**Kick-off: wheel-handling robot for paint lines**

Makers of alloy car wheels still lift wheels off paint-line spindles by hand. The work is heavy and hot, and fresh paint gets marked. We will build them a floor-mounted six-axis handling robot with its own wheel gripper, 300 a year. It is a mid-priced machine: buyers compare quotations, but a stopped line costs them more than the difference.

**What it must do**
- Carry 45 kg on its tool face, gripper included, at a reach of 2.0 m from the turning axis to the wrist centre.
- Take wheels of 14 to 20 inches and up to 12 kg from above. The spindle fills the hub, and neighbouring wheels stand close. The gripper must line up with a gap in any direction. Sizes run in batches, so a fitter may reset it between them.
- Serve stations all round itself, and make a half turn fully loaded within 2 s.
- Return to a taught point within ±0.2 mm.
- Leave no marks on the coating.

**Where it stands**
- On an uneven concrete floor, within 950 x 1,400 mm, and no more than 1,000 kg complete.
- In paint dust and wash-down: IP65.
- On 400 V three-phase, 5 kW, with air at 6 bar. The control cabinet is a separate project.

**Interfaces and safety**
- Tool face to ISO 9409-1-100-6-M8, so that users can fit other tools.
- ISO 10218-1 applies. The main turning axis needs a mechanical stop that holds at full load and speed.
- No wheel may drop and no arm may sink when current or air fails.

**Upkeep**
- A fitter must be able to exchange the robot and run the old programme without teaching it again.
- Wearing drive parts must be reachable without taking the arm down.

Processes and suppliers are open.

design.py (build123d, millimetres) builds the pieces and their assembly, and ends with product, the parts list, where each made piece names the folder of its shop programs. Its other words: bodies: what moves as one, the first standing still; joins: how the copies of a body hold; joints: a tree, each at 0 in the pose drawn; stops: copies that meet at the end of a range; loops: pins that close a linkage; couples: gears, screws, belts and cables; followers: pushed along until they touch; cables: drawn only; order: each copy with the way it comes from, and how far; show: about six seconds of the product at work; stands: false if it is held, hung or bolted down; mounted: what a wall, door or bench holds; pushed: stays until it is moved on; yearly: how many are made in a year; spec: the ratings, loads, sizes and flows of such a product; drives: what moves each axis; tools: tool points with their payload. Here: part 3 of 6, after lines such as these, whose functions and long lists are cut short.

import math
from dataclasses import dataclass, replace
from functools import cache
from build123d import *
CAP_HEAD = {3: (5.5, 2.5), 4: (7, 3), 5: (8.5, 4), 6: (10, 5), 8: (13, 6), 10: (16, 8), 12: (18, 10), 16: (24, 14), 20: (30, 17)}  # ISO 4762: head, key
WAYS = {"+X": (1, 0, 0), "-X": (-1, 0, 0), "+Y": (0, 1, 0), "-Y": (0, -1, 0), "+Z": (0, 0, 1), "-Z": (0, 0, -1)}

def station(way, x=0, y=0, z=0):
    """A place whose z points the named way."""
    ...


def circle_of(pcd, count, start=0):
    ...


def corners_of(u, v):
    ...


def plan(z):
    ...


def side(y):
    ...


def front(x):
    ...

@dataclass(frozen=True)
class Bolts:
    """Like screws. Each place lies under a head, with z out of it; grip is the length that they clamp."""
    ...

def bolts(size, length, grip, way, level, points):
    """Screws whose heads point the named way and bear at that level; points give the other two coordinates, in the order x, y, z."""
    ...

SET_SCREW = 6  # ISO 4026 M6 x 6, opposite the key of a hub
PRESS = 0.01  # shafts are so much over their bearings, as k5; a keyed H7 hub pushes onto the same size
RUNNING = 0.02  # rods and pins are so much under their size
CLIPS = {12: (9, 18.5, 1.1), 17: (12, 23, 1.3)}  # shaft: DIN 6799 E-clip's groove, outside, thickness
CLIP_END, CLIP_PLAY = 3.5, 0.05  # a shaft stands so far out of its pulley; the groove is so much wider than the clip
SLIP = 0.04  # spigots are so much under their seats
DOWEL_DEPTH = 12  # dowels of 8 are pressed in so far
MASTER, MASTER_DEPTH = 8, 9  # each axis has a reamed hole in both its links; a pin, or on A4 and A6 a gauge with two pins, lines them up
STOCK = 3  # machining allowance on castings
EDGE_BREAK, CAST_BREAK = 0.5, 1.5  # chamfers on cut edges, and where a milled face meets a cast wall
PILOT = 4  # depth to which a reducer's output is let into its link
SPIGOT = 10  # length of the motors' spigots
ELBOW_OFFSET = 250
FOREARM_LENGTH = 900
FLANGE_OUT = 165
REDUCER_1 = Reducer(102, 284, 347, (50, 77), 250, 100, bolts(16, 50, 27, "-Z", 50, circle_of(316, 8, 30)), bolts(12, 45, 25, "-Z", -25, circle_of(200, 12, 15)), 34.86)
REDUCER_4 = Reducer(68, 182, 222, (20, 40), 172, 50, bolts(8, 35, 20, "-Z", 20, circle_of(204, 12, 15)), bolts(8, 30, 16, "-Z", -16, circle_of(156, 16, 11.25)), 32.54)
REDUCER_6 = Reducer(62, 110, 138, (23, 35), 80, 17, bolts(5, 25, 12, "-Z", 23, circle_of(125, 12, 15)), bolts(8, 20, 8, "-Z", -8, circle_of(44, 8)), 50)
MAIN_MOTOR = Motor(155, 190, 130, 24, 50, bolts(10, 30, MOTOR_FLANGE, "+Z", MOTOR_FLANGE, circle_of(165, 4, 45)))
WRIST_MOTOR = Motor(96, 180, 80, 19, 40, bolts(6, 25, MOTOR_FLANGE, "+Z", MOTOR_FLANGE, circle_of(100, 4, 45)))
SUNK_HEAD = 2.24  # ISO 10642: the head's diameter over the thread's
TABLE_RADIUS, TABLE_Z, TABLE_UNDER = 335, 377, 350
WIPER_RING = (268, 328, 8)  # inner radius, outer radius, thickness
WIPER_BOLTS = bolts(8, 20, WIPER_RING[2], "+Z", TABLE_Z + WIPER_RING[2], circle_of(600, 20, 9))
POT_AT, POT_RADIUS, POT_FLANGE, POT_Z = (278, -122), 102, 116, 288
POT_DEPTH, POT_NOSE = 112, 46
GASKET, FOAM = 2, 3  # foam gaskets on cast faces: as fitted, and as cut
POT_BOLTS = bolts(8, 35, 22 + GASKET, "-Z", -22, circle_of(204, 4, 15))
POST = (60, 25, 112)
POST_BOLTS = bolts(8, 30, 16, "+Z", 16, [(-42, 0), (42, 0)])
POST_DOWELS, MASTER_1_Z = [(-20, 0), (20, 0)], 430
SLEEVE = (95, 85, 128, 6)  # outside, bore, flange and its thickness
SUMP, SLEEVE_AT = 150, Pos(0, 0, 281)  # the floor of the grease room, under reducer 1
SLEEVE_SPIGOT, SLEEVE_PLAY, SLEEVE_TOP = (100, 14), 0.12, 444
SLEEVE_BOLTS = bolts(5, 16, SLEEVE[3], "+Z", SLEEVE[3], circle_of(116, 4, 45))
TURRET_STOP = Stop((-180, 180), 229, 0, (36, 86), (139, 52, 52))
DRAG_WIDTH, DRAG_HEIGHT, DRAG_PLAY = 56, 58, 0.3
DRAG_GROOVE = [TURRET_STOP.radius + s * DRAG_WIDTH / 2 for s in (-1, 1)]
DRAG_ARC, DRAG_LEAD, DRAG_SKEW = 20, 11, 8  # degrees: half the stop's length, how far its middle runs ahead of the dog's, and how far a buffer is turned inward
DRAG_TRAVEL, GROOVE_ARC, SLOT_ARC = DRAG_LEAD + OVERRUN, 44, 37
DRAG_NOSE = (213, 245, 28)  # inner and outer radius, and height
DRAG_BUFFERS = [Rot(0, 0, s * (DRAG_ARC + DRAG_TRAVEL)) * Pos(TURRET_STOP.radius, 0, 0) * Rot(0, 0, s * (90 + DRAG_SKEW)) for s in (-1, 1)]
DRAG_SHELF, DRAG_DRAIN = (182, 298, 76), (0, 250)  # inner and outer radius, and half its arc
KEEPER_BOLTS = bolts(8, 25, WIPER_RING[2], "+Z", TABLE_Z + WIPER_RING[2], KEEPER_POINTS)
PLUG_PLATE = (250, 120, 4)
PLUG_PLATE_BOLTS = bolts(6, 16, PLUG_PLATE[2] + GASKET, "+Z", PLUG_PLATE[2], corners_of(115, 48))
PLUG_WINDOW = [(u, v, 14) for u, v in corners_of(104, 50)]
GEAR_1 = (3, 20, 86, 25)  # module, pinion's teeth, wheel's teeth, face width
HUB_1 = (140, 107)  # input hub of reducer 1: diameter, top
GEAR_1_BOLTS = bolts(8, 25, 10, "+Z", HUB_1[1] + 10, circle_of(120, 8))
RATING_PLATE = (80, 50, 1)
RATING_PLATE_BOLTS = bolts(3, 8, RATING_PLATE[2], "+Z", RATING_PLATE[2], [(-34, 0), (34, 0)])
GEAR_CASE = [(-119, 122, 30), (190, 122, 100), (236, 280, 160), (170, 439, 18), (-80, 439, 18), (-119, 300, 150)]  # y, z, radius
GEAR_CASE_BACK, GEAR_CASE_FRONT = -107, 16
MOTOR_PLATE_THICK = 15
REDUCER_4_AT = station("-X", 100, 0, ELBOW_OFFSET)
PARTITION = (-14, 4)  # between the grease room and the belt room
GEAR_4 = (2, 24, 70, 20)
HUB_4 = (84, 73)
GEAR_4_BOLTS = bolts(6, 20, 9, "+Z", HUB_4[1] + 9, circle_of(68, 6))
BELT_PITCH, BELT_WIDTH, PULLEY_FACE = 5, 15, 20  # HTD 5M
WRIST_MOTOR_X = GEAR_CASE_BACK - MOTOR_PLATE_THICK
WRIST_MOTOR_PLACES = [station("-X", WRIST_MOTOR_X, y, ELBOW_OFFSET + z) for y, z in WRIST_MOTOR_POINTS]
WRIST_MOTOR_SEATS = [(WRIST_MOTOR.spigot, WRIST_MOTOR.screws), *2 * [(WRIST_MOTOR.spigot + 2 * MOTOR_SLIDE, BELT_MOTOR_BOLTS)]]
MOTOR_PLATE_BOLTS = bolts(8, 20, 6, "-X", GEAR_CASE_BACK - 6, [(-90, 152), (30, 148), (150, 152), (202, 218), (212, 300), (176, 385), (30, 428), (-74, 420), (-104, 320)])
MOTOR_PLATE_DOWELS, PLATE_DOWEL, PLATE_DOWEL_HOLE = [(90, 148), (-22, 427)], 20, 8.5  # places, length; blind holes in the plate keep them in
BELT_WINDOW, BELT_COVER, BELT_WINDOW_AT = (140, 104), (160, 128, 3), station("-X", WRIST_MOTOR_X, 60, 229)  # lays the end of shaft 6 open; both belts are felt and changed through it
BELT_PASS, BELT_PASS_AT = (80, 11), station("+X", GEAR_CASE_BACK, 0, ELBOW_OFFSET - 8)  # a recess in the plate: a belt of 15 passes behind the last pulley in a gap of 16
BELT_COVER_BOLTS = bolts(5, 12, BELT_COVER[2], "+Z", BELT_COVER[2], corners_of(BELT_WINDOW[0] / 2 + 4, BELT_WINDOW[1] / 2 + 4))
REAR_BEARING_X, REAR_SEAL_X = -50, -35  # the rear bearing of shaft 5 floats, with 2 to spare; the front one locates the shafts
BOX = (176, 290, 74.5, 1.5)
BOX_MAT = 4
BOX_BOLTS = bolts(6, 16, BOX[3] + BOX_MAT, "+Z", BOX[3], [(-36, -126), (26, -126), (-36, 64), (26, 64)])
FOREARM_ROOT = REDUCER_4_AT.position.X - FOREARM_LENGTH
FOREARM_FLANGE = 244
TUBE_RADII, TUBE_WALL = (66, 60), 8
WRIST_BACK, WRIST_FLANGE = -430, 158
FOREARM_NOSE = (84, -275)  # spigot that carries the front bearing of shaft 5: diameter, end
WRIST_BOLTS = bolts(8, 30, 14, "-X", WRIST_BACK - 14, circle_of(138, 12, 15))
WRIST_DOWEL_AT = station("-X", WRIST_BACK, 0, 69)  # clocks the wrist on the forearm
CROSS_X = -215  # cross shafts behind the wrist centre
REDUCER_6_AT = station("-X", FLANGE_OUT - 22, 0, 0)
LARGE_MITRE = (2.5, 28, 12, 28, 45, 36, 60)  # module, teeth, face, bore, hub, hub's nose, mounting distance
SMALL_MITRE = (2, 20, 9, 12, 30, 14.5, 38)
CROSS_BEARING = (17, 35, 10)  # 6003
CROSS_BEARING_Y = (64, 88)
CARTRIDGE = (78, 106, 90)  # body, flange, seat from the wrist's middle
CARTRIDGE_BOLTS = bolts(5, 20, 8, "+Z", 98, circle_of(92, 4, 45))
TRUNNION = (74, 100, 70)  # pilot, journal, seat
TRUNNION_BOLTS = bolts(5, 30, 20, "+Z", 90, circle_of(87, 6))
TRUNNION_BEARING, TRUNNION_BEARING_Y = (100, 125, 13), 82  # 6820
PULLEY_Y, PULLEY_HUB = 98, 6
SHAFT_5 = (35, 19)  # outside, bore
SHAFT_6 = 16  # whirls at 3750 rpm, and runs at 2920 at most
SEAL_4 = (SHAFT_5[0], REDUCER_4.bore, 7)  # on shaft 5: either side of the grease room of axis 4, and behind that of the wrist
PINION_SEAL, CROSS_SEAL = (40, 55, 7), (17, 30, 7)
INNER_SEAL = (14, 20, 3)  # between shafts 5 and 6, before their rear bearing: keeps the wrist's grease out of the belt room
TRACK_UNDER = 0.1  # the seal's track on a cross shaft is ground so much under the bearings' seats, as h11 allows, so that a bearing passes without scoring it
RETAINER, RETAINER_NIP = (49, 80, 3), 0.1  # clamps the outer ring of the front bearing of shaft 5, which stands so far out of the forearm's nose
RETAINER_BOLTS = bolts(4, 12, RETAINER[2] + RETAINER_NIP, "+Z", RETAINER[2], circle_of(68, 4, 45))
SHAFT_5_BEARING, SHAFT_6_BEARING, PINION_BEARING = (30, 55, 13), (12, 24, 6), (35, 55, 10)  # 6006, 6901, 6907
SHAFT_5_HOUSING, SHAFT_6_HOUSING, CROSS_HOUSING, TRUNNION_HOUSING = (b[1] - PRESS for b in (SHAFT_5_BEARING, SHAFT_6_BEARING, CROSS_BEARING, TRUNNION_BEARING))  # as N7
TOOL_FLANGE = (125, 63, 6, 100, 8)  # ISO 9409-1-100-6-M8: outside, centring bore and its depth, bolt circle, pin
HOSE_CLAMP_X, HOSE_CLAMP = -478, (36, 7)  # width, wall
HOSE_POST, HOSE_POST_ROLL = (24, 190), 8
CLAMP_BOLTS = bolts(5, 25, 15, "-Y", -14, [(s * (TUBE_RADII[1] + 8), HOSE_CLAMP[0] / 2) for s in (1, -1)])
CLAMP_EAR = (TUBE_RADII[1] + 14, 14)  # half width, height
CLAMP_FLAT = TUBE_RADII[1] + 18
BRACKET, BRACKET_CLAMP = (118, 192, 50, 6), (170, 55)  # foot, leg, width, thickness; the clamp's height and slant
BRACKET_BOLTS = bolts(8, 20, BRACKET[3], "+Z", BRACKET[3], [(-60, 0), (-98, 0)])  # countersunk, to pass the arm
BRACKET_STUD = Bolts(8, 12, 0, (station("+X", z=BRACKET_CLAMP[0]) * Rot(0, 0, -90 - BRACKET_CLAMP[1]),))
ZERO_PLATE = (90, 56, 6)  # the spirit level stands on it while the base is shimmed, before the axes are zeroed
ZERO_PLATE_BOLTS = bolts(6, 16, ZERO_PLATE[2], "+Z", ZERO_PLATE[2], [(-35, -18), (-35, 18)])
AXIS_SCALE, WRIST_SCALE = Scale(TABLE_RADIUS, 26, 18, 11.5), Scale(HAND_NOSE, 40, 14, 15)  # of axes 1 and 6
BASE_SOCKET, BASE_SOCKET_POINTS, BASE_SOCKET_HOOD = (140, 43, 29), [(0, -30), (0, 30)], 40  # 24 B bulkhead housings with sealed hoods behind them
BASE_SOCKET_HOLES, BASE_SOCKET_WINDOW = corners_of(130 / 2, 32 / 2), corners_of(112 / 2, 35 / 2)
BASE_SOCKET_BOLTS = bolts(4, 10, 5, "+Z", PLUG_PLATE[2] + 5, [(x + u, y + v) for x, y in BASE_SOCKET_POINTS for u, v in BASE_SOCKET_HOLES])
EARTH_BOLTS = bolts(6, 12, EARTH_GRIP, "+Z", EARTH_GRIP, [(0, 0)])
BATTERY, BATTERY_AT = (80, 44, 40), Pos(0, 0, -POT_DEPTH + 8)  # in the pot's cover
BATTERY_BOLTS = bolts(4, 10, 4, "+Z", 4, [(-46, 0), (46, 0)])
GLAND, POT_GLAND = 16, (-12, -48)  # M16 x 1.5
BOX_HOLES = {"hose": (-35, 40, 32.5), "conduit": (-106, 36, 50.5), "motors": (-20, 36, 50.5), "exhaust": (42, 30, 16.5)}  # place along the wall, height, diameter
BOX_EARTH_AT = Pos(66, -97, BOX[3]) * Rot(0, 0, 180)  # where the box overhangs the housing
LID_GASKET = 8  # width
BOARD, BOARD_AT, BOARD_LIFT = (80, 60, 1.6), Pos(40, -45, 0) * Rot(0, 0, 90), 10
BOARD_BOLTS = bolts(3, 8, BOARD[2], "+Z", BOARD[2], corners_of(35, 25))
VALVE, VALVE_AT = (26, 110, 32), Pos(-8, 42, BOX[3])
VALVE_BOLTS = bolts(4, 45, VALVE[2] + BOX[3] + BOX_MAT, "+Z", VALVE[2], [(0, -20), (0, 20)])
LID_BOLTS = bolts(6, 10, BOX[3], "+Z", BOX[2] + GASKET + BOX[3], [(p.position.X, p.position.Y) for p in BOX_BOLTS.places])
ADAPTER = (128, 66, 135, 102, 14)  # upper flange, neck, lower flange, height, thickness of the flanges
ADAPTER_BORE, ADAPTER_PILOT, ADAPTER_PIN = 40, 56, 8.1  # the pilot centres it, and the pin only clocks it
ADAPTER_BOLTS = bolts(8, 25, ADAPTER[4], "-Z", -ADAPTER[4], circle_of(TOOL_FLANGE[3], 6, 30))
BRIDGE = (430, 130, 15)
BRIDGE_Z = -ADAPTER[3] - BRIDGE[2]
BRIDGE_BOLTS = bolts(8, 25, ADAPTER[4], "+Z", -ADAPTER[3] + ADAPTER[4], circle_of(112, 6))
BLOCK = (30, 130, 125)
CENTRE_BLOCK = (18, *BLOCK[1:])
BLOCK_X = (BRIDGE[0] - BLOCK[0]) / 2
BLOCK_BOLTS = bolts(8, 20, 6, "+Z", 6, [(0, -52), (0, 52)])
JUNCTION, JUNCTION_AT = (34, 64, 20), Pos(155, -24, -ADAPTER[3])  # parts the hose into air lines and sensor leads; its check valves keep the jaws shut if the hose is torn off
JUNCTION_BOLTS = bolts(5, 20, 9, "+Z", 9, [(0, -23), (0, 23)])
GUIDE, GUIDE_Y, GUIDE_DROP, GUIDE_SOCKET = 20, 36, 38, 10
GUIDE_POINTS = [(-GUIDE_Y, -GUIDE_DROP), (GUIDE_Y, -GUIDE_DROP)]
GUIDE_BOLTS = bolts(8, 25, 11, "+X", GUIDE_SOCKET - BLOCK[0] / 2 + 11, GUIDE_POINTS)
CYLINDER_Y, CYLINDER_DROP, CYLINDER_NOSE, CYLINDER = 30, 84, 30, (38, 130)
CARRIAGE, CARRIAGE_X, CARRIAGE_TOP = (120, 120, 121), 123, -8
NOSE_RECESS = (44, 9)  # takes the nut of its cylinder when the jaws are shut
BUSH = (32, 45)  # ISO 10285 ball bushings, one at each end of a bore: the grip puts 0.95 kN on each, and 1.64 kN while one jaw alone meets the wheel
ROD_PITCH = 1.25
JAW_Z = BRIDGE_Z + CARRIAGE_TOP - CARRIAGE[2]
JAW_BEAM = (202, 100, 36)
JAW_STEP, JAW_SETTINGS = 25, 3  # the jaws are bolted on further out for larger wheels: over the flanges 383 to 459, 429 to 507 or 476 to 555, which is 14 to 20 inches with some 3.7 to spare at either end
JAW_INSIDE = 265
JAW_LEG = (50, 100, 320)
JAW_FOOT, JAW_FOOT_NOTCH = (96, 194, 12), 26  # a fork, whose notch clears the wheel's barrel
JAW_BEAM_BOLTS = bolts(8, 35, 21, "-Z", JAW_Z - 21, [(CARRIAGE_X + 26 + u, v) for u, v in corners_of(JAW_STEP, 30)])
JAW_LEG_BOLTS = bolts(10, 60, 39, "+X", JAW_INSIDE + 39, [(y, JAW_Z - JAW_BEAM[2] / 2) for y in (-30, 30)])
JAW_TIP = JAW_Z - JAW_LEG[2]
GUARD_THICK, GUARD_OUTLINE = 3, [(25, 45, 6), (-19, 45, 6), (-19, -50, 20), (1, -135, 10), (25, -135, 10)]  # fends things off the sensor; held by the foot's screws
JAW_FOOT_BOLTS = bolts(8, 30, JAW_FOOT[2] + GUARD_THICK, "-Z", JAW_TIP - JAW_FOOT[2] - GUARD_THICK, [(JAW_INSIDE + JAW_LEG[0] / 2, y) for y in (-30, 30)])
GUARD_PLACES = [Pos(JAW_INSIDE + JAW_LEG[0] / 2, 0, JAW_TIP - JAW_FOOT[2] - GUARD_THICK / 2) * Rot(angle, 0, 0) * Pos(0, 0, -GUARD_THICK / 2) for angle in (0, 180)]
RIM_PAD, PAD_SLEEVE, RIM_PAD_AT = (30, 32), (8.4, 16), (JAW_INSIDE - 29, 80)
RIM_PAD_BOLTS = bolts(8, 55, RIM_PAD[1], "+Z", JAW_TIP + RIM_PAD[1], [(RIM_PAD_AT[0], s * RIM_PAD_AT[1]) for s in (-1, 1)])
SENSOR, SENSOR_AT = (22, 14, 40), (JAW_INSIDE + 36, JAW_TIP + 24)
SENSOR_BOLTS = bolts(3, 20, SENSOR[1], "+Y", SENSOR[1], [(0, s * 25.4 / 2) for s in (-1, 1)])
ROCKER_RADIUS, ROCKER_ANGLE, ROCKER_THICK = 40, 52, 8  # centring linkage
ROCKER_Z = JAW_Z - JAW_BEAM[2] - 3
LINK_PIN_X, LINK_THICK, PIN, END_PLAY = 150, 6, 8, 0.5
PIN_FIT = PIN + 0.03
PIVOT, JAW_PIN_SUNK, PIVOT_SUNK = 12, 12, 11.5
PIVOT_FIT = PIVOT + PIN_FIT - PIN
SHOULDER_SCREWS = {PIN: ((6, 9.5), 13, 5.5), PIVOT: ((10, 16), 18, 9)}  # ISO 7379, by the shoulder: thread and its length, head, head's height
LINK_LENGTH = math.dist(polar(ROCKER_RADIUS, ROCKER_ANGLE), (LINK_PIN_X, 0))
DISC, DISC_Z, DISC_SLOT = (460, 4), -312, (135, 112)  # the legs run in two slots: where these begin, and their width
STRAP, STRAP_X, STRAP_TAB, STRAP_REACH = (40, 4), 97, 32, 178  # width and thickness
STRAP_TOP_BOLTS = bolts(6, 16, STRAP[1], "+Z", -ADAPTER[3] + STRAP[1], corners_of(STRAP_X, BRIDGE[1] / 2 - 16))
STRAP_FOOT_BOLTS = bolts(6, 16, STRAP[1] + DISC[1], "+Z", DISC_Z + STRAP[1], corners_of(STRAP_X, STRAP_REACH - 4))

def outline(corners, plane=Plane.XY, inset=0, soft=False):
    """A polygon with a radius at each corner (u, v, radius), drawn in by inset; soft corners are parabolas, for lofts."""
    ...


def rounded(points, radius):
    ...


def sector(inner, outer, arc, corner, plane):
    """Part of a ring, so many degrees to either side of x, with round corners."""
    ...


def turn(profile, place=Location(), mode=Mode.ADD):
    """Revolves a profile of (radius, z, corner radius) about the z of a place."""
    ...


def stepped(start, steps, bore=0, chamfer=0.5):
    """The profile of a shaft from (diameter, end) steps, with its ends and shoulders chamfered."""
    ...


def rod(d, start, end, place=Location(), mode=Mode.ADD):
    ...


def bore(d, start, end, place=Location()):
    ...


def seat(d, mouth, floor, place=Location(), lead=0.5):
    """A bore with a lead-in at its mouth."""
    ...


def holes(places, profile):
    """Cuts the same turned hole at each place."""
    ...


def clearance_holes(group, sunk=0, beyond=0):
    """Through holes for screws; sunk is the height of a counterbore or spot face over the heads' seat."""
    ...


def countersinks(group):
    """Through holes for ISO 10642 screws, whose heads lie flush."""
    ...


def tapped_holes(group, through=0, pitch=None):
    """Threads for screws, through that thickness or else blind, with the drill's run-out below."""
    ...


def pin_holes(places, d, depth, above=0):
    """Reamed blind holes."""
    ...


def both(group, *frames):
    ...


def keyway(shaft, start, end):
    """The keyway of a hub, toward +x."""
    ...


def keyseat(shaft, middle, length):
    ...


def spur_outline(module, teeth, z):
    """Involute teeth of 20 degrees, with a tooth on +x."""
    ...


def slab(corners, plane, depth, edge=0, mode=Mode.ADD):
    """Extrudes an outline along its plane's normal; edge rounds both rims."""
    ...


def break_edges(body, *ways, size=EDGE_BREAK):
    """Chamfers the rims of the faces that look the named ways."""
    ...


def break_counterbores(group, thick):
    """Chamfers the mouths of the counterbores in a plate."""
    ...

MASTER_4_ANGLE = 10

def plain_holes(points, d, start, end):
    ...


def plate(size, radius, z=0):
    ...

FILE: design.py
def make_wiper_ring():
    """At the back it reaches in under the skirt, and keeps the drag stop in its groove."""
    (inner, outer, thick), back = WIPER_RING, Plane.XY.rotated((0, 0, 90))
    with BuildPart() as ring:
        with BuildSketch():
            Circle(outer)
            Circle(inner, mode=Mode.SUBTRACT)
            add(sector(*DRAG_SHELF, 12, back))
            add(sector(DRAG_NOSE[0] - 2, DRAG_NOSE[1] + 2, SLOT_ARC, 4, back), mode=Mode.SUBTRACT)
        extrude(amount=thick)
        clearance_holes(WIPER_BOLTS.at(Pos(0, 0, -TABLE_Z)))
        countersinks(KEEPER_BOLTS.at(Pos(0, 0, -TABLE_Z)))
        break_edges(ring, "+Z", "-Z")
    return ring.part


def make_drag_stop():
    """. Its ends meet the buffers square, and the flanks of its nose lie flat on the turret's dog."""
    (inner, outer), (near, far, height) = DRAG_GROOVE, DRAG_NOSE
    with BuildPart() as stop:
        with BuildSketch() as sole:
            add(sector(inner + DRAG_PLAY, outer - DRAG_PLAY, GROOVE_ARC, 2, Plane.XY))
            for s, place in zip((-1, 1), DRAG_BUFFERS):
                split(bisect_by=Plane(Rot(0, 0, -s * DRAG_TRAVEL) * place * station("-X")))
            fillet([v for v in sole.vertices() if abs(v.Y) > 1], 3)
        extrude(amount=DRAG_HEIGHT)
        with BuildSketch(plan(DRAG_HEIGHT)) as nose:
            add(sector(near, far, GROOVE_ARC, 2, Plane.XY))
            for s, way in (-1, "+Y"), (1, "-Y"):
                split(bisect_by=Plane(Rot(0, 0, s * DRAG_LEAD) * station(way)).offset(TURRET_STOP.dog[0] / 2))
            fillet([v for v in nose.vertices() if abs(v.Y) > 1], 3)
        extrude(amount=height)
    return stop.part


def pot_cover_body():
    with BuildPart() as cover:
        turn([(0, -POT_DEPTH), (88, -POT_DEPTH, 14), (93, -24, 5), (POT_FLANGE - 1, -24, 5), (POT_FLANGE, STOCK), (0, STOCK)])
        turn([(0, -POT_DEPTH - POT_NOSE), (26, -POT_DEPTH - POT_NOSE, 12), (38, -POT_DEPTH + 12), (0, -POT_DEPTH + 12)], Pos(*POT_GLAND, 0))
    return cover.part

def pot_cover_room():
    with BuildPart() as room:
        turn([(0, STOCK), (85, STOCK), (80, -POT_DEPTH + 8, 8), (0, -POT_DEPTH + 8)])
        turn([(0, -POT_DEPTH - POT_NOSE + 8), (19, -POT_DEPTH - POT_NOSE + 8, 5), (28, -POT_DEPTH + 9), (0, -POT_DEPTH + 9)], Pos(*POT_GLAND, 0))
    return room.part


def make_pot_cover():
    with BuildPart() as cover:
        add(pot_cover_body())
        add(pot_cover_room(), mode=Mode.SUBTRACT)
        split(bisect_by=Plane.XY, keep=Keep.BOTTOM)
        clearance_holes(POT_BOLTS, sunk=8)
        tapped_holes(BATTERY_BOLTS.at(BATTERY_AT), through=8)
        plain_holes([POT_GLAND], GLAND, -POT_DEPTH - 50, -POT_DEPTH)
    return cover.part


def make_pot_gasket():
    with BuildPart() as gasket:
        turn([(88, 0), (POT_FLANGE - 1, 0), (POT_FLANGE - 1, FOAM), (88, FOAM)])
        clearance_holes(POT_BOLTS, beyond=FOAM)
    return gasket.part


def make_connector_gasket():
    with BuildPart() as gasket:
        plate((*PLUG_PLATE[:2], FOAM), 8, -FOAM)
        slab(PLUG_WINDOW, plan(-FOAM), FOAM, mode=Mode.SUBTRACT)
        clearance_holes(PLUG_PLATE_BOLTS, beyond=FOAM)
    return gasket.part


def make_zero_post():
    """Guides the pin that sets the zero of axis 1."""
    width, thick, height = POST
    foot, half = POST_BOLTS.grip, POST_BOLTS.places[1].position.X + 12
    with BuildPart() as post:
        slab([(-half, 0), (half, 0), (half, foot), (width / 2, foot, 4), (width / 2, height, 5), (-width / 2, height, 5), (-width / 2, foot, 4), (-half, foot)], side(thick / 2), thick)
        clearance_holes(POST_BOLTS)
        pin_holes([station("-Z", x, y) for x, y in POST_DOWELS], PIN_FIT, PLATE_DOWEL_HOLE)
        bore(MASTER, -thick / 2, thick / 2, station("+Y", z=MASTER_1_Z - TABLE_Z))
    return post.part


def scale_plate(sizes):
    with BuildPart() as strip:
        section = outline([(sizes.radius + u * sizes.thick, v * sizes.height / 2) for u, v in [(0, -1), (1, -1), (1, 1), (0, 1)]], Plane.XZ)
        revolve(Rot(0, 0, -sizes.arc / 2) * section, Axis.Z, sizes.arc)
        clearance_holes(sizes.screws, beyond=1)
    return strip.part


def make_axis_scale():
    return scale_plate(AXIS_SCALE)


def make_wrist_scale():
    return scale_plate(WRIST_SCALE)


def make_connector_plate():
    with BuildPart() as panel:
        plate(PLUG_PLATE, 8)
        clearance_holes(PLUG_PLATE_BOLTS)
        for x, y in BASE_SOCKET_POINTS:
            slab([(x + u, y + v, 3) for u, v in BASE_SOCKET_WINDOW], plan(0), PLUG_PLATE[2], mode=Mode.SUBTRACT)
        tapped_holes(BASE_SOCKET_BOLTS, through=PLUG_PLATE[2])
    return panel.part


SLEEVE_PROFILE = stepped(-SLEEVE_SPIGOT[1], [(SLEEVE_SPIGOT[0] - SLEEVE_PLAY, 0), SLEEVE[2:], (SLEEVE[0], SLEEVE_TOP - SLEEVE_AT.position.Z)], SLEEVE[1], 1)


def make_cable_sleeve():
    """: guards the harness in axis 1, and shuts the grease room with an O-ring below and as the track of the lip seal above."""
    with BuildPart() as sleeve:
        turn(SLEEVE_PROFILE)
        groove(SLEEVE_SPIGOT[0], -SLEEVE_SPIGOT[1] / 2)
        clearance_holes(SLEEVE_BOLTS)
    return sleeve.part


def make_zero_plate():
    with BuildPart() as gauge:
        plate(ZERO_PLATE, 12)
        clearance_holes(ZERO_PLATE_BOLTS)
    return gauge.part


def make_rating_plate():
    with BuildPart() as label:
        plate(RATING_PLATE, 3)
        clearance_holes(RATING_PLATE_BOLTS)
    return label.part


# ---------------------------------------------------------------- gears and shafts


def centre_gear(gear, hub, reducer, screws):
    module, _, teeth, face = gear
    start = hub[1] - 3
    with BuildPart() as wheel:
        extrude(spur_outline(module, teeth, start), face, dir=(0, 0, 1))
        bore(reducer.bore, start, start + face)
        seat(hub[0], start, hub[1])
        clearance_holes(screws, sunk=face)
    return wheel.part


def make_centre_gear_1():
    return centre_gear(GEAR_1, HUB_1, REDUCER_1, GEAR_1_BOLTS)


def make_centre_gear_4():
    return centre_gear(GEAR_4, HUB_4, REDUCER_4, GEAR_4_BOLTS)


def set_screw_at(z):
    """On a hub's axis, looking away from the key."""
    return station("-X", z=z)


SHAFT_SHOULDER = -SPIGOT - 2  # where a hub stops on a motor's shaft
PINION_SET_Z = SHAFT_SHOULDER - 6
PINION_1 = (-51, -24, 46)  # teeth from and to, hub
PINION_4 = (-153, -130, 40, 34)  # teeth from and to, neck, shank
PINION_4_BEARING_Z = WRIST_MOTOR_X - PARTITION[0] - PINION_BEARING[2]
PINION_4_STEPS = [(PINION_4[2], PINION_4_BEARING_Z), (PINION_BEARING[0] + PRESS, PINION_4_BEARING_Z + PINION_BEARING[2] + 1), (PINION_4[3], SHAFT_SHOULDER)]
PINION_4_BORE, PINION_4_KEYWAY = -52, -40


def make_pinion_1():
    start, end, hub = PINION_1
    with BuildPart() as pinion:
        extrude(spur_outline(GEAR_1[0], GEAR_1[1], start), end - start, dir=(0, 0, 1))
        rod(hub, end, SHAFT_SHOULDER)
        seat(MAIN_MOTOR.shaft, SHAFT_SHOULDER, start)
        keyway(MAIN_MOTOR.shaft, start, SHAFT_SHOULDER)
        bore(SET_SCREW, 0, hub, set_screw_at(PINION_SET_Z))
    return pinion.part


def make_pinion_4():
    start, end = PINION_4[:2]
    with BuildPart() as pinion:
        turn(stepped(start, PINION_4_STEPS))
        extrude(spur_outline(GEAR_4[0], GEAR_4[1], start), end - start, dir=(0, 0, 1))
        seat(WRIST_MOTOR.shaft, SHAFT_SHOULDER, PINION_4_BORE)
        keyway(WRIST_MOTOR.shaft, PINION_4_KEYWAY, SHAFT_SHOULDER)
        bore(SET_SCREW, 0, PINION_4[3], set_screw_at(PINION_SET_Z))
    return pinion.part


# The shafts are measured from the apex of their bevel gear.
SHAFT_FRONT, GEAR_BACK = SMALL_MITRE[-1], LARGE_MITRE[-1]
SHAFT_REAR_BEARING = FOREARM_LENGTH + CROSS_X - REAR_BEARING_X
SHAFT_5_END = SHAFT_REAR_BEARING + PULLEY_HUB + PULLEY_FACE
PULLEY_END, PULLEY_6_END = (start + PULLEY_HUB + PULLEY_FACE for start in (PULLEY_Y, SHAFT_5_END))
SMALL_SEAT, LARGE_SEAT, PULLEY_SEAT = SMALL_MITRE[3], LARGE_MITRE[3], CROSS_BEARING[0]
KEY_LENGTH = 14
MITRE_SET, MOTOR_PULLEY_SET = 8, 4  # set screws, from the end of the hub
SMALL_KEY, LARGE_KEY, PULLEY_KEY = SHAFT_FRONT - 11, GEAR_BACK - 7.5, PULLEY_Y + 13
SHAFT_5_STEPS = [(LARGE_SEAT + PRESS, GEAR_BACK), (SHAFT_5_BEARING[0] + PRESS, GEAR_BACK + SHAFT_5_BEARING[2]), (SHAFT_5[0], SHAFT_REAR_BEARING - SHAFT_5_BEARING[2]),
                 (SHAFT_5_BEARING[0] + PRESS, SHAFT_REAR_BEARING), (LARGE_SEAT + PRESS, SHAFT_5_END)]
SHAFT_5_KEYS = [(LARGE_SEAT, LARGE_KEY), (LARGE_SEAT, SHAFT_REAR_BEARING + 9)]
INNER_BEARING_Z = SHAFT_5_END - SHAFT_6_BEARING[2]
INNER_SEAL_Z, INNER_TRACK_Z = INNER_BEARING_Z - 0.5, INNER_BEARING_Z - 6
SHAFT_6_STEPS = [(SMALL_SEAT + PRESS, SHAFT_FRONT + SHAFT_6_BEARING[2]), (SHAFT_6, INNER_TRACK_Z), (INNER_SEAL[0], INNER_BEARING_Z), (SMALL_SEAT + PRESS, PULLEY_6_END + CLIP_END)]
SHAFT_6_KEYS = [(SMALL_SEAT, SMALL_KEY), (SMALL_SEAT, SHAFT_5_END + 13)]
CROSS_JOURNAL = [(PULLEY_SEAT + PRESS, CROSS_BEARING_Y[0] + CROSS_BEARING[2] + 1), (CROSS_SEAL[0] - TRACK_UNDER, CROSS_BEARING_Y[1] - 1), (PULLEY_SEAT + PRESS, PULLEY_END + CLIP_END)]
CROSS_5_STEPS = [(LARGE_SEAT + PRESS, GEAR_BACK), (32, CROSS_BEARING_Y[0] - 1), (21, CROSS_BEARING_Y[0]), *CROSS_JOURNAL]
CROSS_5_KEYS = [(LARGE_SEAT, LARGE_KEY), (PULLEY_SEAT, PULLEY_KEY)]
CROSS_6_STEPS = [(SMALL_SEAT + PRESS, SHAFT_FRONT), (21, CROSS_BEARING_Y[0]), *CROSS_JOURNAL]
CROSS_6_KEYS = [(SMALL_SEAT, SMALL_KEY), (PULLEY_SEAT, PULLEY_KEY)]
SMALL_FRONT, SHAFT_CHAMFER = 16, 0.4


def clip_groove(shaft, start):
    floor, outside, thick = CLIPS[shaft]
    return turn([(floor / 2, start), (outside / 2, start), (outside / 2, start + thick + CLIP_PLAY), (floor / 2, start + thick + CLIP_PLAY)], mode=Mode.SUBTRACT)


def keyed_shaft(start, steps, keys, inside=0, clip=None):
    with BuildPart() as shaft:
        turn(stepped(start, steps, inside, SHAFT_CHAMFER))
        for d, middle in keys:
            keyseat(d, middle, KEY_LENGTH)
        if clip:
            clip_groove(*clip)
    return shaft.part


def make_shaft_5():
    with BuildPart() as shaft:
        add(keyed_shaft(SHAFT_FRONT, SHAFT_5_STEPS, SHAFT_5_KEYS, SHAFT_5[1]))
        seat(SHAFT_6_HOUSING, SHAFT_FRONT, SHAFT_FRONT + SHAFT_6_BEARING[2], lead=0.3)
        seat(SHAFT_6_HOUSING, SHAFT_5_END, INNER_BEARING_Z, lead=0.3)
        seat(INNER_SEAL[1], INNER_BEARING_Z, INNER_SEAL_Z - INNER_SEAL[2], lead=0.3)
    return shaft.part


def make_shaft_6():
    return keyed_shaft(SMALL_FRONT, SHAFT_6_STEPS, SHAFT_6_KEYS, clip=(SMALL_SEAT, PULLEY_6_END))


def make_cross_shaft_5():
    return keyed_shaft(SHAFT_FRONT, CROSS_5_STEPS, CROSS_5_KEYS, clip=(PULLEY_SEAT, PULLEY_END))


def make_cross_shaft_6():
    return keyed_shaft(SMALL_FRONT, CROSS_6_STEPS, CROSS_6_KEYS, clip=(PULLEY_SEAT, PULLEY_END))


CROSS_SHOULDER_BORE = 30


def bearing_housing(start, steps, screws):
    inner, outer = CROSS_BEARING_Y
    with BuildPart() as housing:
        turn(stepped(start, steps, CROSS_SHOULDER_BORE))
        seat(CROSS_HOUSING, start, inner + CROSS_BEARING[2])
        seat(CROSS_HOUSING, PULLEY_Y, outer)
        clearance_holes(screws, sunk=PULLEY_Y - screws.places[0].position.Z)
    return housing.part


CARTRIDGE_STEPS = [(CARTRIDGE[0] - SLIP, CARTRIDGE[2]), (CARTRIDGE[1], PULLEY_Y)]
TRUNNION_STEPS = [(TRUNNION[0] - SLIP, TRUNNION[2]), (TRUNNION[1] + 6, TRUNNION_BEARING_Y), (TRUNNION[1] + PRESS, PULLEY_Y)]


def make_cartridge():
    return bearing_housing(CROSS_BEARING_Y[0], CARTRIDGE_STEPS, CARTRIDGE_BOLTS)


def make_trunnion():
    return bearing_housing(CROSS_BEARING_Y[0], TRUNNION_STEPS, TRUNNION_BOLTS)


def make_motor_plate():
    with BuildPart() as cover:
        slab(GEAR_CASE, front(WRIST_MOTOR_X), MOTOR_PLATE_THICK)
        for place, (pilot, group) in zip(WRIST_MOTOR_PLACES, WRIST_MOTOR_SEATS):
            seat(pilot, 0, -MOTOR_PLATE_THICK, place)
            tapped_holes(group.at(place), through=MOTOR_PLATE_THICK)
        slab(rounded(corners_of(BELT_WINDOW[0] / 2, BELT_WINDOW[1] / 2), 20), Plane(BELT_WINDOW_AT), -MOTOR_PLATE_THICK, mode=Mode.SUBTRACT)
        tapped_holes(BELT_COVER_BOLTS.at(BELT_WINDOW_AT), through=MOTOR_PLATE_THICK)
        bore(BELT_PASS[0], -BELT_PASS[1], 0, BELT_PASS_AT)
        clearance_holes(MOTOR_PLATE_BOLTS, sunk=MOTOR_PLATE_THICK)
        break_counterbores(MOTOR_PLATE_BOLTS, MOTOR_PLATE_THICK)
        break_edges(cover, "+X", "-X")
        for y, z in MOTOR_PLATE_DOWELS:
            turn([(0, 0), (PIN_FIT / 2, 0), (PIN_FIT / 2, -PLATE_DOWEL_HOLE), (0, -PLATE_DOWEL_HOLE - 0.3 * PIN)], station("+X", GEAR_CASE_BACK, y, z), Mode.SUBTRACT)
    return cover.part


def make_belt_cover():
    with BuildPart() as cover:
        plate(BELT_COVER, 8)
        clearance_holes(BELT_COVER_BOLTS)
    return cover.part


# ---------------------------------------------------------------- forearm, flange and hose post

FOREARM_AT = station("+X", FOREARM_ROOT)
TUBE_FLANGE = WRIST_BACK - FOREARM_ROOT  # lengths along the tube, from reducer 4
RETAINER_AT = Pos(0, 0, FOREARM_NOSE[1] - FOREARM_ROOT)
TUBE_END, NOSE_SHOULDER = (RETAINER_AT.position.Z - depth for depth in (RETAINER_NIP, SHAFT_5_BEARING[2]))
TUBE_PILOT, TUBE_LAND = 30, 60
NOSE_SEAL_Z = NOSE_SHOULDER - 1 - SEAL_4[2]
TUBE_MASTER = Rot(0, 0, MASTER_4_ANGLE) * station("+X", FOREARM_FLANGE / 2, 0, 7)


@cache
def forearm_casting():
    (root, neck), nose, disc, back = TUBE_RADII, FOREARM_NOSE[0] / 2, REDUCER_4.output_bolts.grip, TUBE_FLANGE - WRIST_BOLTS.grip
    with BuildPart() as tube:
        turn([(root - TUBE_WALL, -PILOT - 2), (FOREARM_FLANGE / 2 + 2, -PILOT - 2), (FOREARM_FLANGE / 2 + 2, disc + 2), (root + 2, disc + 2), (root + 2, disc + 10), (root, disc + 14), (neck, back - TUBE_LAND - 6),
              (neck + 2, back - TUBE_LAND), (neck + 2, back - 2), (WRIST_FLANGE / 2 + 2, back - 2), (WRIST_FLANGE / 2 + 2, TUBE_FLANGE + 2), (nose + 2, TUBE_FLANGE + 2), (nose + 2, TUBE_END + 2),
              (22, TUBE_END + 2), (22, NOSE_SEAL_Z - 4, 3), (35, NOSE_SEAL_Z - 14, 8), (35, TUBE_FLANGE, 10), (neck - TUBE_WALL, back - 16, 10), (root - TUBE_WALL, disc + 14)])
    return tube.part


def make_forearm_tube():
    (root, neck), nose, disc, back = TUBE_RADII, (FOREARM_NOSE[0] - SLIP) / 2, REDUCER_4.output_bolts.grip, TUBE_FLANGE - WRIST_BOLTS.grip
    rim, flange = FOREARM_FLANGE / 2, WRIST_FLANGE / 2
    with BuildPart() as tube:
        add(forearm_casting())
        turn([(0, -PILOT), (rim - 1, -PILOT), (rim, -PILOT + 1), (rim, disc - 2), (rim - 2, disc), (root + 3, disc), (root + 3, back - TUBE_LAND - 10), (neck, back - TUBE_LAND - 10), (neck, back), (flange - 1, back), (flange, back + 1),
              (flange, TUBE_FLANGE), (nose, TUBE_FLANGE), (nose, TUBE_FLANGE + TUBE_PILOT), (nose - 1, TUBE_FLANGE + TUBE_PILOT + 3), (nose - 1, TUBE_END - 1), (nose - 2, TUBE_END), (0, TUBE_END)], mode=Mode.INTERSECT)
        seat(REDUCER_4.output, -PILOT, 0)
        seat(SHAFT_5_HOUSING, TUBE_END, NOSE_SHOULDER)
        seat(SEAL_4[1], NOSE_SHOULDER, NOSE_SEAL_Z)
        tapped_holes(RETAINER_BOLTS.at(RETAINER_AT))
        pin_holes([TUBE_MASTER], MASTER, MASTER_DEPTH)
        bore(ADAPTER_PIN, 0, WRIST_BOLTS.grip, FOREARM_AT.inverse() * WRIST_DOWEL_AT)
        clearance_holes(REDUCER_4.output_bolts.at(Pos(-FOREARM_LENGTH, 0, -ELBOW_OFFSET) * REDUCER_4_AT).seen_from(FOREARM_AT))
        clearance_holes(WRIST_BOLTS.seen_from(FOREARM_AT))
    return tube.part


def make_bearing_retainer():
    with BuildPart() as ring:
        add(make_washer(*RETAINER))
        clearance_holes(RETAINER_BOLTS)
    return ring.part


FLANGE_THICK = FLANGE_OUT - REDUCER_6_AT.position.X
FLANGE_SKIRT = 15
FLANGE_PIN_AT = Pos(TOOL_FLANGE[3] / 2, 0, 0)
FLANGE_MASTER = Rot(0, 0, 120) * station("+X", TOOL_FLANGE[0] / 2, 0, FLANGE_THICK - 6)


def make_tool_flange():
    """ISO 9409-1-100-6-M8; z = 0 is the tool's face, and the wrist lies above it."""
    outside, centring, depth, _, pin = TOOL_FLANGE
    with BuildPart() as flange:
        turn(stepped(0, [(outside, FLANGE_THICK + FLANGE_SKIRT)], 0, 1))
        seat(centring, 0, depth)
        bore(REDUCER_6.body + 2, FLANGE_THICK + PILOT, FLANGE_THICK + FLANGE_SKIRT)
        seat(REDUCER_6.output, FLANGE_THICK + PILOT, FLANGE_THICK)
        clearance_holes(REDUCER_6.output_bolts.at(Pos(0, 0, FLANGE_THICK)), sunk=FLANGE_THICK)
        tapped_holes(ADAPTER_BOLTS)
        bore(pin, 0, DOWEL_DEPTH + 1, FLANGE_PIN_AT)
        pin_holes([FLANGE_MASTER], MASTER, MASTER_DEPTH)
    return flange.part


CLAMP_GAP = 1


def clamp_section(way, boss=0):
    """Half a ring with its two ears, on the given side of the slit."""
    wall, radius = HOSE_CLAMP[1], TUBE_RADII[1]
    with BuildSketch() as section:
        Circle(radius + wall)
        Rectangle(2 * CLAMP_EAR[0], 2 * CLAMP_EAR[1])
        if boss:
            Rectangle(boss, CLAMP_FLAT, align=(Align.CENTER, Align.MIN))
        fillet([v for v in section.vertices() if abs(math.hypot(v.X, v.Y) - radius - wall) < 0.01 and abs(v.Y) > 1], 5)
        Circle(radius, mode=Mode.SUBTRACT)
        split(bisect_by=side(way * CLAMP_GAP), keep=Keep.BOTTOM if way > 0 else Keep.TOP)
    return section.sketch


def make_post_saddle():
    with BuildPart() as saddle:
        extrude(clamp_section(1, HOSE_POST[0] + 4), HOSE_CLAMP[0])
        tapped_holes(CLAMP_BOLTS, through=CLAMP_EAR[1] + 4)
        bore(POST_STUD.size, TUBE_RADII[1] - 2, CLAMP_FLAT, station("+Y", 0, 0, HOSE_CLAMP[0] / 2))
    return saddle.part


def make_saddle_cap():
    with BuildPart() as cap:
        extrude(clamp_section(-1), HOSE_CLAMP[0])
        clearance_holes(CLAMP_BOLTS, sunk=20)
    return cap.part


POST_STUD = Bolts(10, 15, 0, (station("-Z"),))
HOLDER_STUD = Bolts(8, 12, 0, (Pos(0, 0, HOSE_POST[1]),))


def make_hose_post():
    with BuildPart() as post:
        turn(stepped(0, [HOSE_POST]))
        tapped_holes(POST_STUD)
        tapped_holes(HOLDER_STUD)
    return post.part


def make_conduit_bracket():
    foot, leg, width, thick = BRACKET
    with BuildPart() as bracket:
        slab([(-foot, 0), (0, 0, 2 * thick), (0, leg), (-thick, leg), (-thick, thick, thick), (-foot, thick)], side(width / 2), width)
        countersinks(BRACKET_BOLTS)
        tapped_holes(BRACKET_STUD, through=thick)
    return bracket.part


# ---------------------------------------------------------------- elbow box

BEND_RADIUS = 1.5
BOX_WALLS = {"hose": "+X", "conduit": "+X", "motors": "-X", "exhaust": "-X"}
CORNER_GAP = 0.15


def box_hole_at(name):
    along, height, _ = BOX_HOLES[name]
    x, y = (WAYS[BOX_WALLS[name]][k] * BOX[k] / 2 for k in (0, 1))
    return station(BOX_WALLS[name], x or along, y or along, height)


def folded_tray(length, width, height, thick):
    """A sheet with four sides bent up until they meet; the corners are then welded tight, and the beads are not drawn"""
    out = BEND_RADIUS + thick
    with BuildPart() as tray:
        slab(corners_of(length / 2 - out, width / 2 - out), plan(0), thick)
        for angle in 0, 90, 180, 270:
            reach, run = (length / 2, width / 2) if angle % 180 == 0 else (width / 2, length / 2)
            wall = [(reach - out - 1, 0), (reach, 0, out), (reach, height), (reach - thick, height), (reach - thick, thick, BEND_RADIUS), (reach - out - 1, thick)]
            extrude(Rot(0, 0, angle) * outline(wall, Plane.XZ), run - out, both=True)
            extrude(Rot(0, 0, angle) * outline([(reach, out + 1), (reach, height), (reach - thick, height), (reach - thick, out + 1)], Plane.XZ), run - thick - CORNER_GAP, both=True)
    return tray.part


BOARD_STANDOFF_HOLE = 4.2


def make_box():
    with BuildPart() as box:
        add(folded_tray(*BOX))
        clearance_holes(BOX_BOLTS)
        clearance_holes(VALVE_BOLTS.at(VALVE_AT))
        clearance_holes(EARTH_BOLTS.at(BOX_EARTH_AT), beyond=BOX[3])
        holes([BOARD_AT * p for p in BOARD_BOLTS.places], [(0, -5), (BOARD_STANDOFF_HOLE / 2, -5), (BOARD_STANDOFF_HOLE / 2, 5), (0, 5)])
        for name, (_, _, d) in BOX_HOLES.items():
            bore(d, -BOX[3], 0, box_hole_at(name))
    return box.part


LID = (BOX[0] + 2 * BOX[3] + 5, BOX[1] + 2 * BOX[3] + 5, 10, BOX[3])
LID_AT = Pos(0, 0, BOX[2] + GASKET + BOX[3]) * Rot(180, 0, 0)


def make_box_lid():
    with BuildPart() as lid:
        add(folded_tray(*LID))
        clearance_holes(LID_BOLTS.seen_from(LID_AT))
    return lid.part


def make_lid_gasket():
    """; it lies in the lid."""
    with BuildPart() as gasket:
        plate((BOX[0] + 2, BOX[1] + 2, FOAM), 2, BOX[3])
        slab(rounded(corners_of(BOX[0] / 2 + 1 - LID_GASKET, BOX[1] / 2 + 1 - LID_GASKET), 3), plan(BOX[3]), FOAM, mode=Mode.SUBTRACT)
    return gasket.part


MAT_OUTLINE = [(-58, -138, 6), (40, -138, 6), (40, 88, 6), (-58, 88, 6)]


def make_box_mat():
    with BuildPart() as mat:
        slab(MAT_OUTLINE, plan(-BOX_MAT), BOX_MAT)
        clearance_holes(BOX_BOLTS)
        clearance_holes(VALVE_BOLTS.at(VALVE_AT))
    return mat.part


def make_tool_board():
    """: fuses the tool's 24 V, switches the valve and shows the jaw sensors."""
    with BuildPart() as board:
        plate(BOARD, 3)
        plain_holes([(p.position.X, p.position.Y) for p in BOARD_BOLTS.places], 3.2, 0, BOARD[2])
    return board.part


# ---------------------------------------------------------------- gripper


ADAPTER_PROFILE = stepped(-ADAPTER[3] - PILOT, [(ADAPTER_PILOT - SLIP, -ADAPTER[3]), (ADAPTER[2], -ADAPTER[3] + 18), (ADAPTER[0], 0), (TOOL_FLANGE[1] - SLIP, TOOL_FLANGE[2] - 1)], ADAPTER_BORE)


def make_adapter():
    _, neck, lower, height, thick = ADAPTER
    with BuildPart() as adapter:
        turn(ADAPTER_PROFILE)
        turn([(neck / 2, thick - height), (lower, thick - height), (lower, -thick), (neck / 2, -thick)], mode=Mode.SUBTRACT)
        clearance_holes(ADAPTER_BOLTS)
        clearance_holes(BRIDGE_BOLTS)
        bore(ADAPTER_PIN, -thick, 0, FLANGE_PIN_AT)
    return adapter.part


BLOCK_PLACES = [Pos(BLOCK_X, 0, BRIDGE_Z), Pos(0, 0, BRIDGE_Z), Pos(-BLOCK_X, 0, BRIDGE_Z) * Rot(0, 0, 180)]


def make_bridge():
    with BuildPart() as bridge:
        plate(BRIDGE, 4, BRIDGE_Z)
        seat(ADAPTER_PILOT, -ADAPTER[3], BRIDGE_Z)
        tapped_holes(JUNCTION_BOLTS.at(JUNCTION_AT), through=BRIDGE[2])
        for place in BLOCK_PLACES:
            clearance_holes(BLOCK_BOLTS.at(place), sunk=BRIDGE[2])
            break_counterbores(BLOCK_BOLTS.at(place), BRIDGE[2])
        tapped_holes(BRIDGE_BOLTS, through=BRIDGE[2])
        tapped_holes(STRAP_TOP_BOLTS, through=BRIDGE[2])
        break_edges(bridge, "+Z", "-Z")
    return bridge.part


def block_corners(size, top):
    return rounded([(-size[1] / 2, top), (-size[1] / 2, top - size[2]), (size[1] / 2, top - size[2]), (size[1] / 2, top)], 4)


def block_blank(size, top=0):
    return slab(block_corners(size, top), front(-size[0] / 2), size[0])


def make_end_block():
    with BuildPart() as block:
        block_blank(BLOCK)
        for y, z in GUIDE_POINTS:
            seat(GUIDE, -BLOCK[0] / 2, GUIDE_SOCKET - BLOCK[0] / 2, station("+X", 0, y, z))
        clearance_holes(GUIDE_BOLTS, sunk=BLOCK[0])
        tapped_holes(BLOCK_BOLTS)
    return block.part


ROCKER_POST_STUD = Bolts(10, 18, 0, (station("-Z", 0, 0, -BLOCK[2]),))


def make_centre_block():
    half = CENTRE_BLOCK[0] / 2
    with BuildPart() as block:
        block_blank(CENTRE_BLOCK)
        for y, z in GUIDE_POINTS:
            seat(GUIDE + RUNNING, half, -half, station("+X", 0, y, z))
        for y in -CYLINDER_Y, CYLINDER_Y:  # a cylinder is turned to its place, and a nut on its M30 x 1.5 nose locks it
            bore(CYLINDER_NOSE + 0.5, -half, half, station("+X", 0, y, -CYLINDER_DROP))
        tapped_holes(BLOCK_BOLTS)
        tapped_holes(ROCKER_POST_STUD)
    return block.part


GUIDE_LENGTH = 2 * (BLOCK_X - BLOCK[0] / 2 + GUIDE_SOCKET)
GUIDE_END_BOLTS = Bolts(GUIDE_BOLTS.size, GUIDE_BOLTS.length, GUIDE_BOLTS.grip, (station("-Z", z=-GUIDE_BOLTS.grip), station("+Z", z=GUIDE_LENGTH + GUIDE_BOLTS.grip)))


def make_guide_rod():
    with BuildPart() as guide:
        turn(stepped(0, [(GUIDE - RUNNING, GUIDE_LENGTH)]))
        tapped_holes(GUIDE_END_BOLTS)
    return guide.part


CARRIAGE_AT = Pos(CARRIAGE_X, 0, BRIDGE_Z)
BUSH_X = (CARRIAGE[0] / 2 - BUSH[1], -CARRIAGE[0] / 2)
CYLINDER_WAY = [(y, s * (CYLINDER[0] / 2 + 2) - CYLINDER_DROP, r) for y, s, r in [(-CARRIAGE[1], -1, 0), (CYLINDER[0] / 2 + 2 - CYLINDER_Y, -1, 20), (CYLINDER[0] / 2 + 2 - CYLINDER_Y, 1, 20), (-CARRIAGE[1], 1, 0)]]
PISTON_ROD_STUD = Bolts(10, 18, 0, (station("-X", NOSE_RECESS[1] - CARRIAGE[0] / 2, CYLINDER_Y, -CYLINDER_DROP),))


def make_carriage():
    with BuildPart() as carriage:
        block_blank(CARRIAGE, CARRIAGE_TOP)
        for y, z in GUIDE_POINTS:
            for s in 1, -1:
                seat(BUSH[0], s * CARRIAGE[0] / 2, s * BUSH_X[0], station("+X", 0, y, z))
            bore(GUIDE + 4, -BUSH_X[0], BUSH_X[0], station("+X", 0, y, z))
        slab(CYLINDER_WAY, front(-CARRIAGE[0] / 2), CARRIAGE[0], mode=Mode.SUBTRACT)
        bore(NOSE_RECESS[0], 0, NOSE_RECESS[1], PISTON_ROD_STUD.places[0])
        tapped_holes(PISTON_ROD_STUD, pitch=ROD_PITCH)
        tapped_holes(JAW_BEAM_BOLTS.seen_from(CARRIAGE_AT))
    return carriage.part

PIN_THREAD, PIVOT_THREAD = (SHOULDER_SCREWS[d][0] for d in (PIN, PIVOT))
BEAM_PIN_STUD = bolts(*PIVOT_THREAD, 0, "-Z", JAW_Z - JAW_BEAM[2], [(LINK_PIN_X - k * JAW_STEP, 0) for k in range(JAW_SETTINGS)])
BEAM_HOLES = both(replace(JAW_BEAM_BOLTS, places=JAW_BEAM_BOLTS.places[::3]), *(Pos(-k * JAW_STEP, 0, 0) for k in range(JAW_SETTINGS + 2)))
BEAM_THREADS, LEG_THREADS = (Bolts(5, 6, 0, tuple(station(way, x, s * JAW_LEG[1] / 2, JAW_Z - drop) for x, drop in points for way, s in (("+Y", 1), ("-Y", -1))))
                             for points in ([(JAW_INSIDE - 62, 18)], [(JAW_INSIDE + 10, 12), (JAW_INSIDE + 40, 36), (JAW_INSIDE + 44, 164)]))  # in both sides, for cable clips


def make_jaw_beam():
    length, width, height = JAW_BEAM
    with BuildPart() as beam:
        slab([(JAW_INSIDE - length, -width / 2, 4), (JAW_INSIDE, -width / 2), (JAW_INSIDE, width / 2), (JAW_INSIDE - length, width / 2, 4)], plan(JAW_Z - height), height)
        clearance_holes(BEAM_HOLES, sunk=height)
        tapped_holes(JAW_LEG_BOLTS)
        tapped_holes(BEAM_THREADS)
        tapped_holes(BEAM_PIN_STUD, through=height)
        pin_holes(BEAM_PIN_STUD.places, PIVOT, JAW_PIN_SUNK)
    return beam.part


LEG_OUTLINE = [(y, (JAW_Z + JAW_TIP) / 2 + z, 2 * EDGE_BREAK) for y, z in corners_of(JAW_LEG[1] / 2, JAW_LEG[2] / 2)]
LEG_POCKET = [(-38, JAW_Z - 48, 11), (-38, JAW_TIP + 50, 11), (38, JAW_TIP + 50, 11), (38, JAW_Z - 48, 11)]  # lightens the leg from inside
LEG_WEB = 10
SENSOR_PLACES = [Pos(SENSOR_AT[0], 0, SENSOR_AT[1]) * Rot(0, 0, a) * Pos(0, JAW_LEG[1] / 2, 0) for a in (180, 0)]


def make_jaw_leg():
    thick = JAW_LEG[0]
    with BuildPart() as leg:
        slab(LEG_OUTLINE, front(JAW_INSIDE), thick)
        slab(LEG_POCKET, front(JAW_INSIDE), thick - LEG_WEB, mode=Mode.SUBTRACT)
        break_edges(leg, "+X", "-X")
        clearance_holes(JAW_LEG_BOLTS, sunk=thick)
        break_counterbores(JAW_LEG_BOLTS, thick)
        tapped_holes(JAW_FOOT_BOLTS)
        tapped_holes(LEG_THREADS)
        for place in SENSOR_PLACES:
            tapped_holes(SENSOR_BOLTS.at(place))
    return leg.part


FOOT_HALF = [(0, JAW_LEG[1] / 2, 3), (JAW_LEG[0] - 4, JAW_LEG[1] / 2, 8), (JAW_FOOT[0] - 32, JAW_FOOT[1] / 2, 14), (JAW_FOOT[0], JAW_FOOT[1] / 2, 14), (JAW_FOOT[0], 66, 14), (JAW_FOOT[0] - JAW_FOOT_NOTCH, 30, 20)]
FOOT_OUTLINE = [(JAW_INSIDE + JAW_LEG[0] - inward, s * y, r) for s in (1, -1) for inward, y, r in FOOT_HALF[::s]]


def make_jaw_foot():
    with BuildPart() as foot:
        slab(FOOT_OUTLINE, plan(JAW_TIP - JAW_FOOT[2]), JAW_FOOT[2])
        clearance_holes(JAW_FOOT_BOLTS)
        clearance_holes(RIM_PAD_BOLTS, beyond=JAW_FOOT[2])
    return foot.part


def make_sensor_guard():
    with BuildPart() as guard:
        slab(GUARD_OUTLINE, plan(0), GUARD_THICK)
        clearance_holes(JAW_FOOT_BOLTS.seen_from(GUARD_PLACES[0]))
    return guard.part


RIM_PAD_HALF = [(PAD_SLEEVE[1] / 2, 2), (RIM_PAD[0] / 2, 2.5), (RIM_PAD[0] / 2, 6), (RIM_PAD[0] / 2 - 4, 13)]  # a waist takes the rim's flange; the mould shuts on the sleeve's bare ends


def make_rim_pad():
    with BuildPart() as pad:
        turn(RIM_PAD_HALF + [(r, RIM_PAD[1] - z) for r, z in RIM_PAD_HALF[::-1]])
    return pad.part


ROCKER_POST = (24, BRIDGE_Z - BLOCK[2] - ROCKER_Z)


def make_rocker_post():
    """. One thread runs through it, for the stud above and the pivot below, whose key draws both up."""
    d, height = ROCKER_POST
    with BuildPart() as post:
        turn(stepped(0, [(d, height)], PIVOT_THREAD[0]))
        bore(PIVOT, 0, PIVOT_SUNK)
    return post.part


def make_rocker():
    with BuildPart() as rocker:
        with BuildSketch():
            SlotCenterToCenter(2 * ROCKER_RADIUS, 24)
        extrude(amount=ROCKER_THICK)
        plain_holes([(0, 0)], PIVOT_FIT, 0, ROCKER_THICK)
        plain_holes([(-ROCKER_RADIUS, 0), (ROCKER_RADIUS, 0)], PIN_THREAD[0], 0, ROCKER_THICK)
    return rocker.part


def make_link():
    with BuildPart() as link:
        with BuildSketch():
            SlotCenterToCenter(LINK_LENGTH, 22)
        extrude(amount=LINK_THICK)
        plain_holes([(-LINK_LENGTH / 2, 0)], PIN_FIT, 0, LINK_THICK)
        plain_holes([(LINK_LENGTH / 2, 0)], PIVOT_FIT, 0, LINK_THICK)
    return link.part


STRAP_KNEES = [(BRIDGE[1] / 2 + 8, -ADAPTER[3]), (STRAP_REACH - 22, DISC_Z)]  # y, z of the underside
STRAP_ANGLE = math.degrees(math.atan2(STRAP_KNEES[0][1] - STRAP_KNEES[1][1], STRAP_KNEES[1][0] - STRAP_KNEES[0][0]))
STRAP_ENDS = (BRIDGE[1] / 2 - STRAP_TAB, STRAP_REACH + 8)


def make_strap():
    (width, thick), ((y0, z0), (y1, z1)) = STRAP, STRAP_KNEES
    shift = thick * math.tan(math.radians(STRAP_ANGLE / 2))
    with BuildPart() as strap:
        slab([(STRAP_ENDS[0], z0), (y0, z0, thick), (y1, z1, 2 * thick), (STRAP_ENDS[1], z1), (STRAP_ENDS[1], z1 + thick), (y1 + shift, z1 + thick, thick), (y0 + shift, z0 + thick, 2 * thick), (STRAP_ENDS[0], z0 + thick)], front(-width / 2), width)
        for group in STRAP_TOP_BOLTS, STRAP_FOOT_BOLTS:
            clearance_holes(replace(group, places=group.places[:1]).at(Pos(-STRAP_X, 0, 0)))
    return strap.part


def make_guard_disc():
    with BuildPart() as disc:
        rod(DISC[0], DISC_Z - DISC[1], DISC_Z)
        for s in 1, -1:
            slab([(s * (DISC_SLOT[0] + DISC[0] / 2 + u), v, 10) for u, v in corners_of(DISC[0] / 2, DISC_SLOT[1] / 2)], plan(DISC_Z), -DISC[1], mode=Mode.SUBTRACT)
        clearance_holes(STRAP_FOOT_BOLTS)
        break_edges(disc, "+Z", "-Z")
    return disc.part


# ---------------------------------------------------------------- bought parts


def hexagon(across_flats, start, end, mode=Mode.ADD):
    return slab(circle_of(across_flats / math.cos(math.radians(30)), 6), plan(start), end - start, mode=mode)


@cache
def make_cap_screw(size, length):
    head, key = CAP_HEAD[size]
    with BuildPart() as screw:
        turn([(0, -length), (size / 2 - 0.3, -length), (size / 2, -length + 0.3), (size / 2, 0), (head / 2, 0), (head / 2, 0.9 * size), (head / 2 - 0.1 * size, size), (0, size)])
        hexagon(key, 0.45 * size, size, Mode.SUBTRACT)
    return screw.part


@cache
def make_sunk_screw(size, length):
    rim = SUNK_HEAD * size / 2
    with BuildPart() as screw:
        turn([(0, -length), (size / 2, -length), (size / 2, size / 2 - rim), (rim, 0), (0, 0)])
        hexagon(0.625 * size, -0.3 * size, 0, Mode.SUBTRACT)
    return screw.part


@cache
def make_hex_bolt(size, length):
    with BuildPart() as screw:
        rod(size, -length, 0)
        hexagon(13, 0, 5.3)
    return screw.part


@cache
def make_set_screw():
    with BuildPart() as screw:
        turn(stepped(-SET_SCREW, [(SET_SCREW, 0)], 0, 0.6))
        hexagon(SET_SCREW / 2, -0.4 * SET_SCREW, 0, Mode.SUBTRACT)
    return screw.part


@cache
def make_nut(size):
    across, height, collar = {6: (10, 5.2, 7), 8: (13, 6.8, 9.2)}[size]
    with BuildPart() as nut:
        hexagon(across, 0, height)
        turn([(0, height), (0.47 * across, height), (0.4 * across, collar), (0, collar)])
        bore(size, 0, collar)
    return nut.part


@cache
def make_ring(inside, outside, length):
    """A bush, dowel, plug or cap."""
    with BuildPart() as ring:
        turn(stepped(0, [(outside, length)], inside, 0.3))
    return ring.part


@cache
def make_diamond_pin(d, length, pressed):
    """Its head is half a per cent under size, and relieved to two lands of d / 8; the round dowel lies along x, where the pin of 16 takes up 0.37 either way."""
    with BuildPart() as pin:
        turn(stepped(0, [(d + PRESS, pressed), (0.995 * d, length)]))
        for s in 1, -1:
            slab([(s * u * d, v * d) for u, v in [(0.33, 0), (0.06, 0.5), (1, 0.5), (1, -0.5), (0.06, -0.5)]], plan(pressed), length, mode=Mode.SUBTRACT)
    return pin.part


@cache
def make_washer(inside, outside, thick):
    with BuildPart() as washer:
        rod(outside, 0, thick)
        bore(inside, 0, thick)
    return washer.part


@cache
def make_stud(size, length):
    with BuildPart() as stud:
        turn(stepped(-length, [(size, 0)]))
    return stud.part


@cache
def make_o_ring(inside, cord):
    with BuildPart() as ring:
        Torus((inside + cord) / 2, cord / 2)
    return ring.part
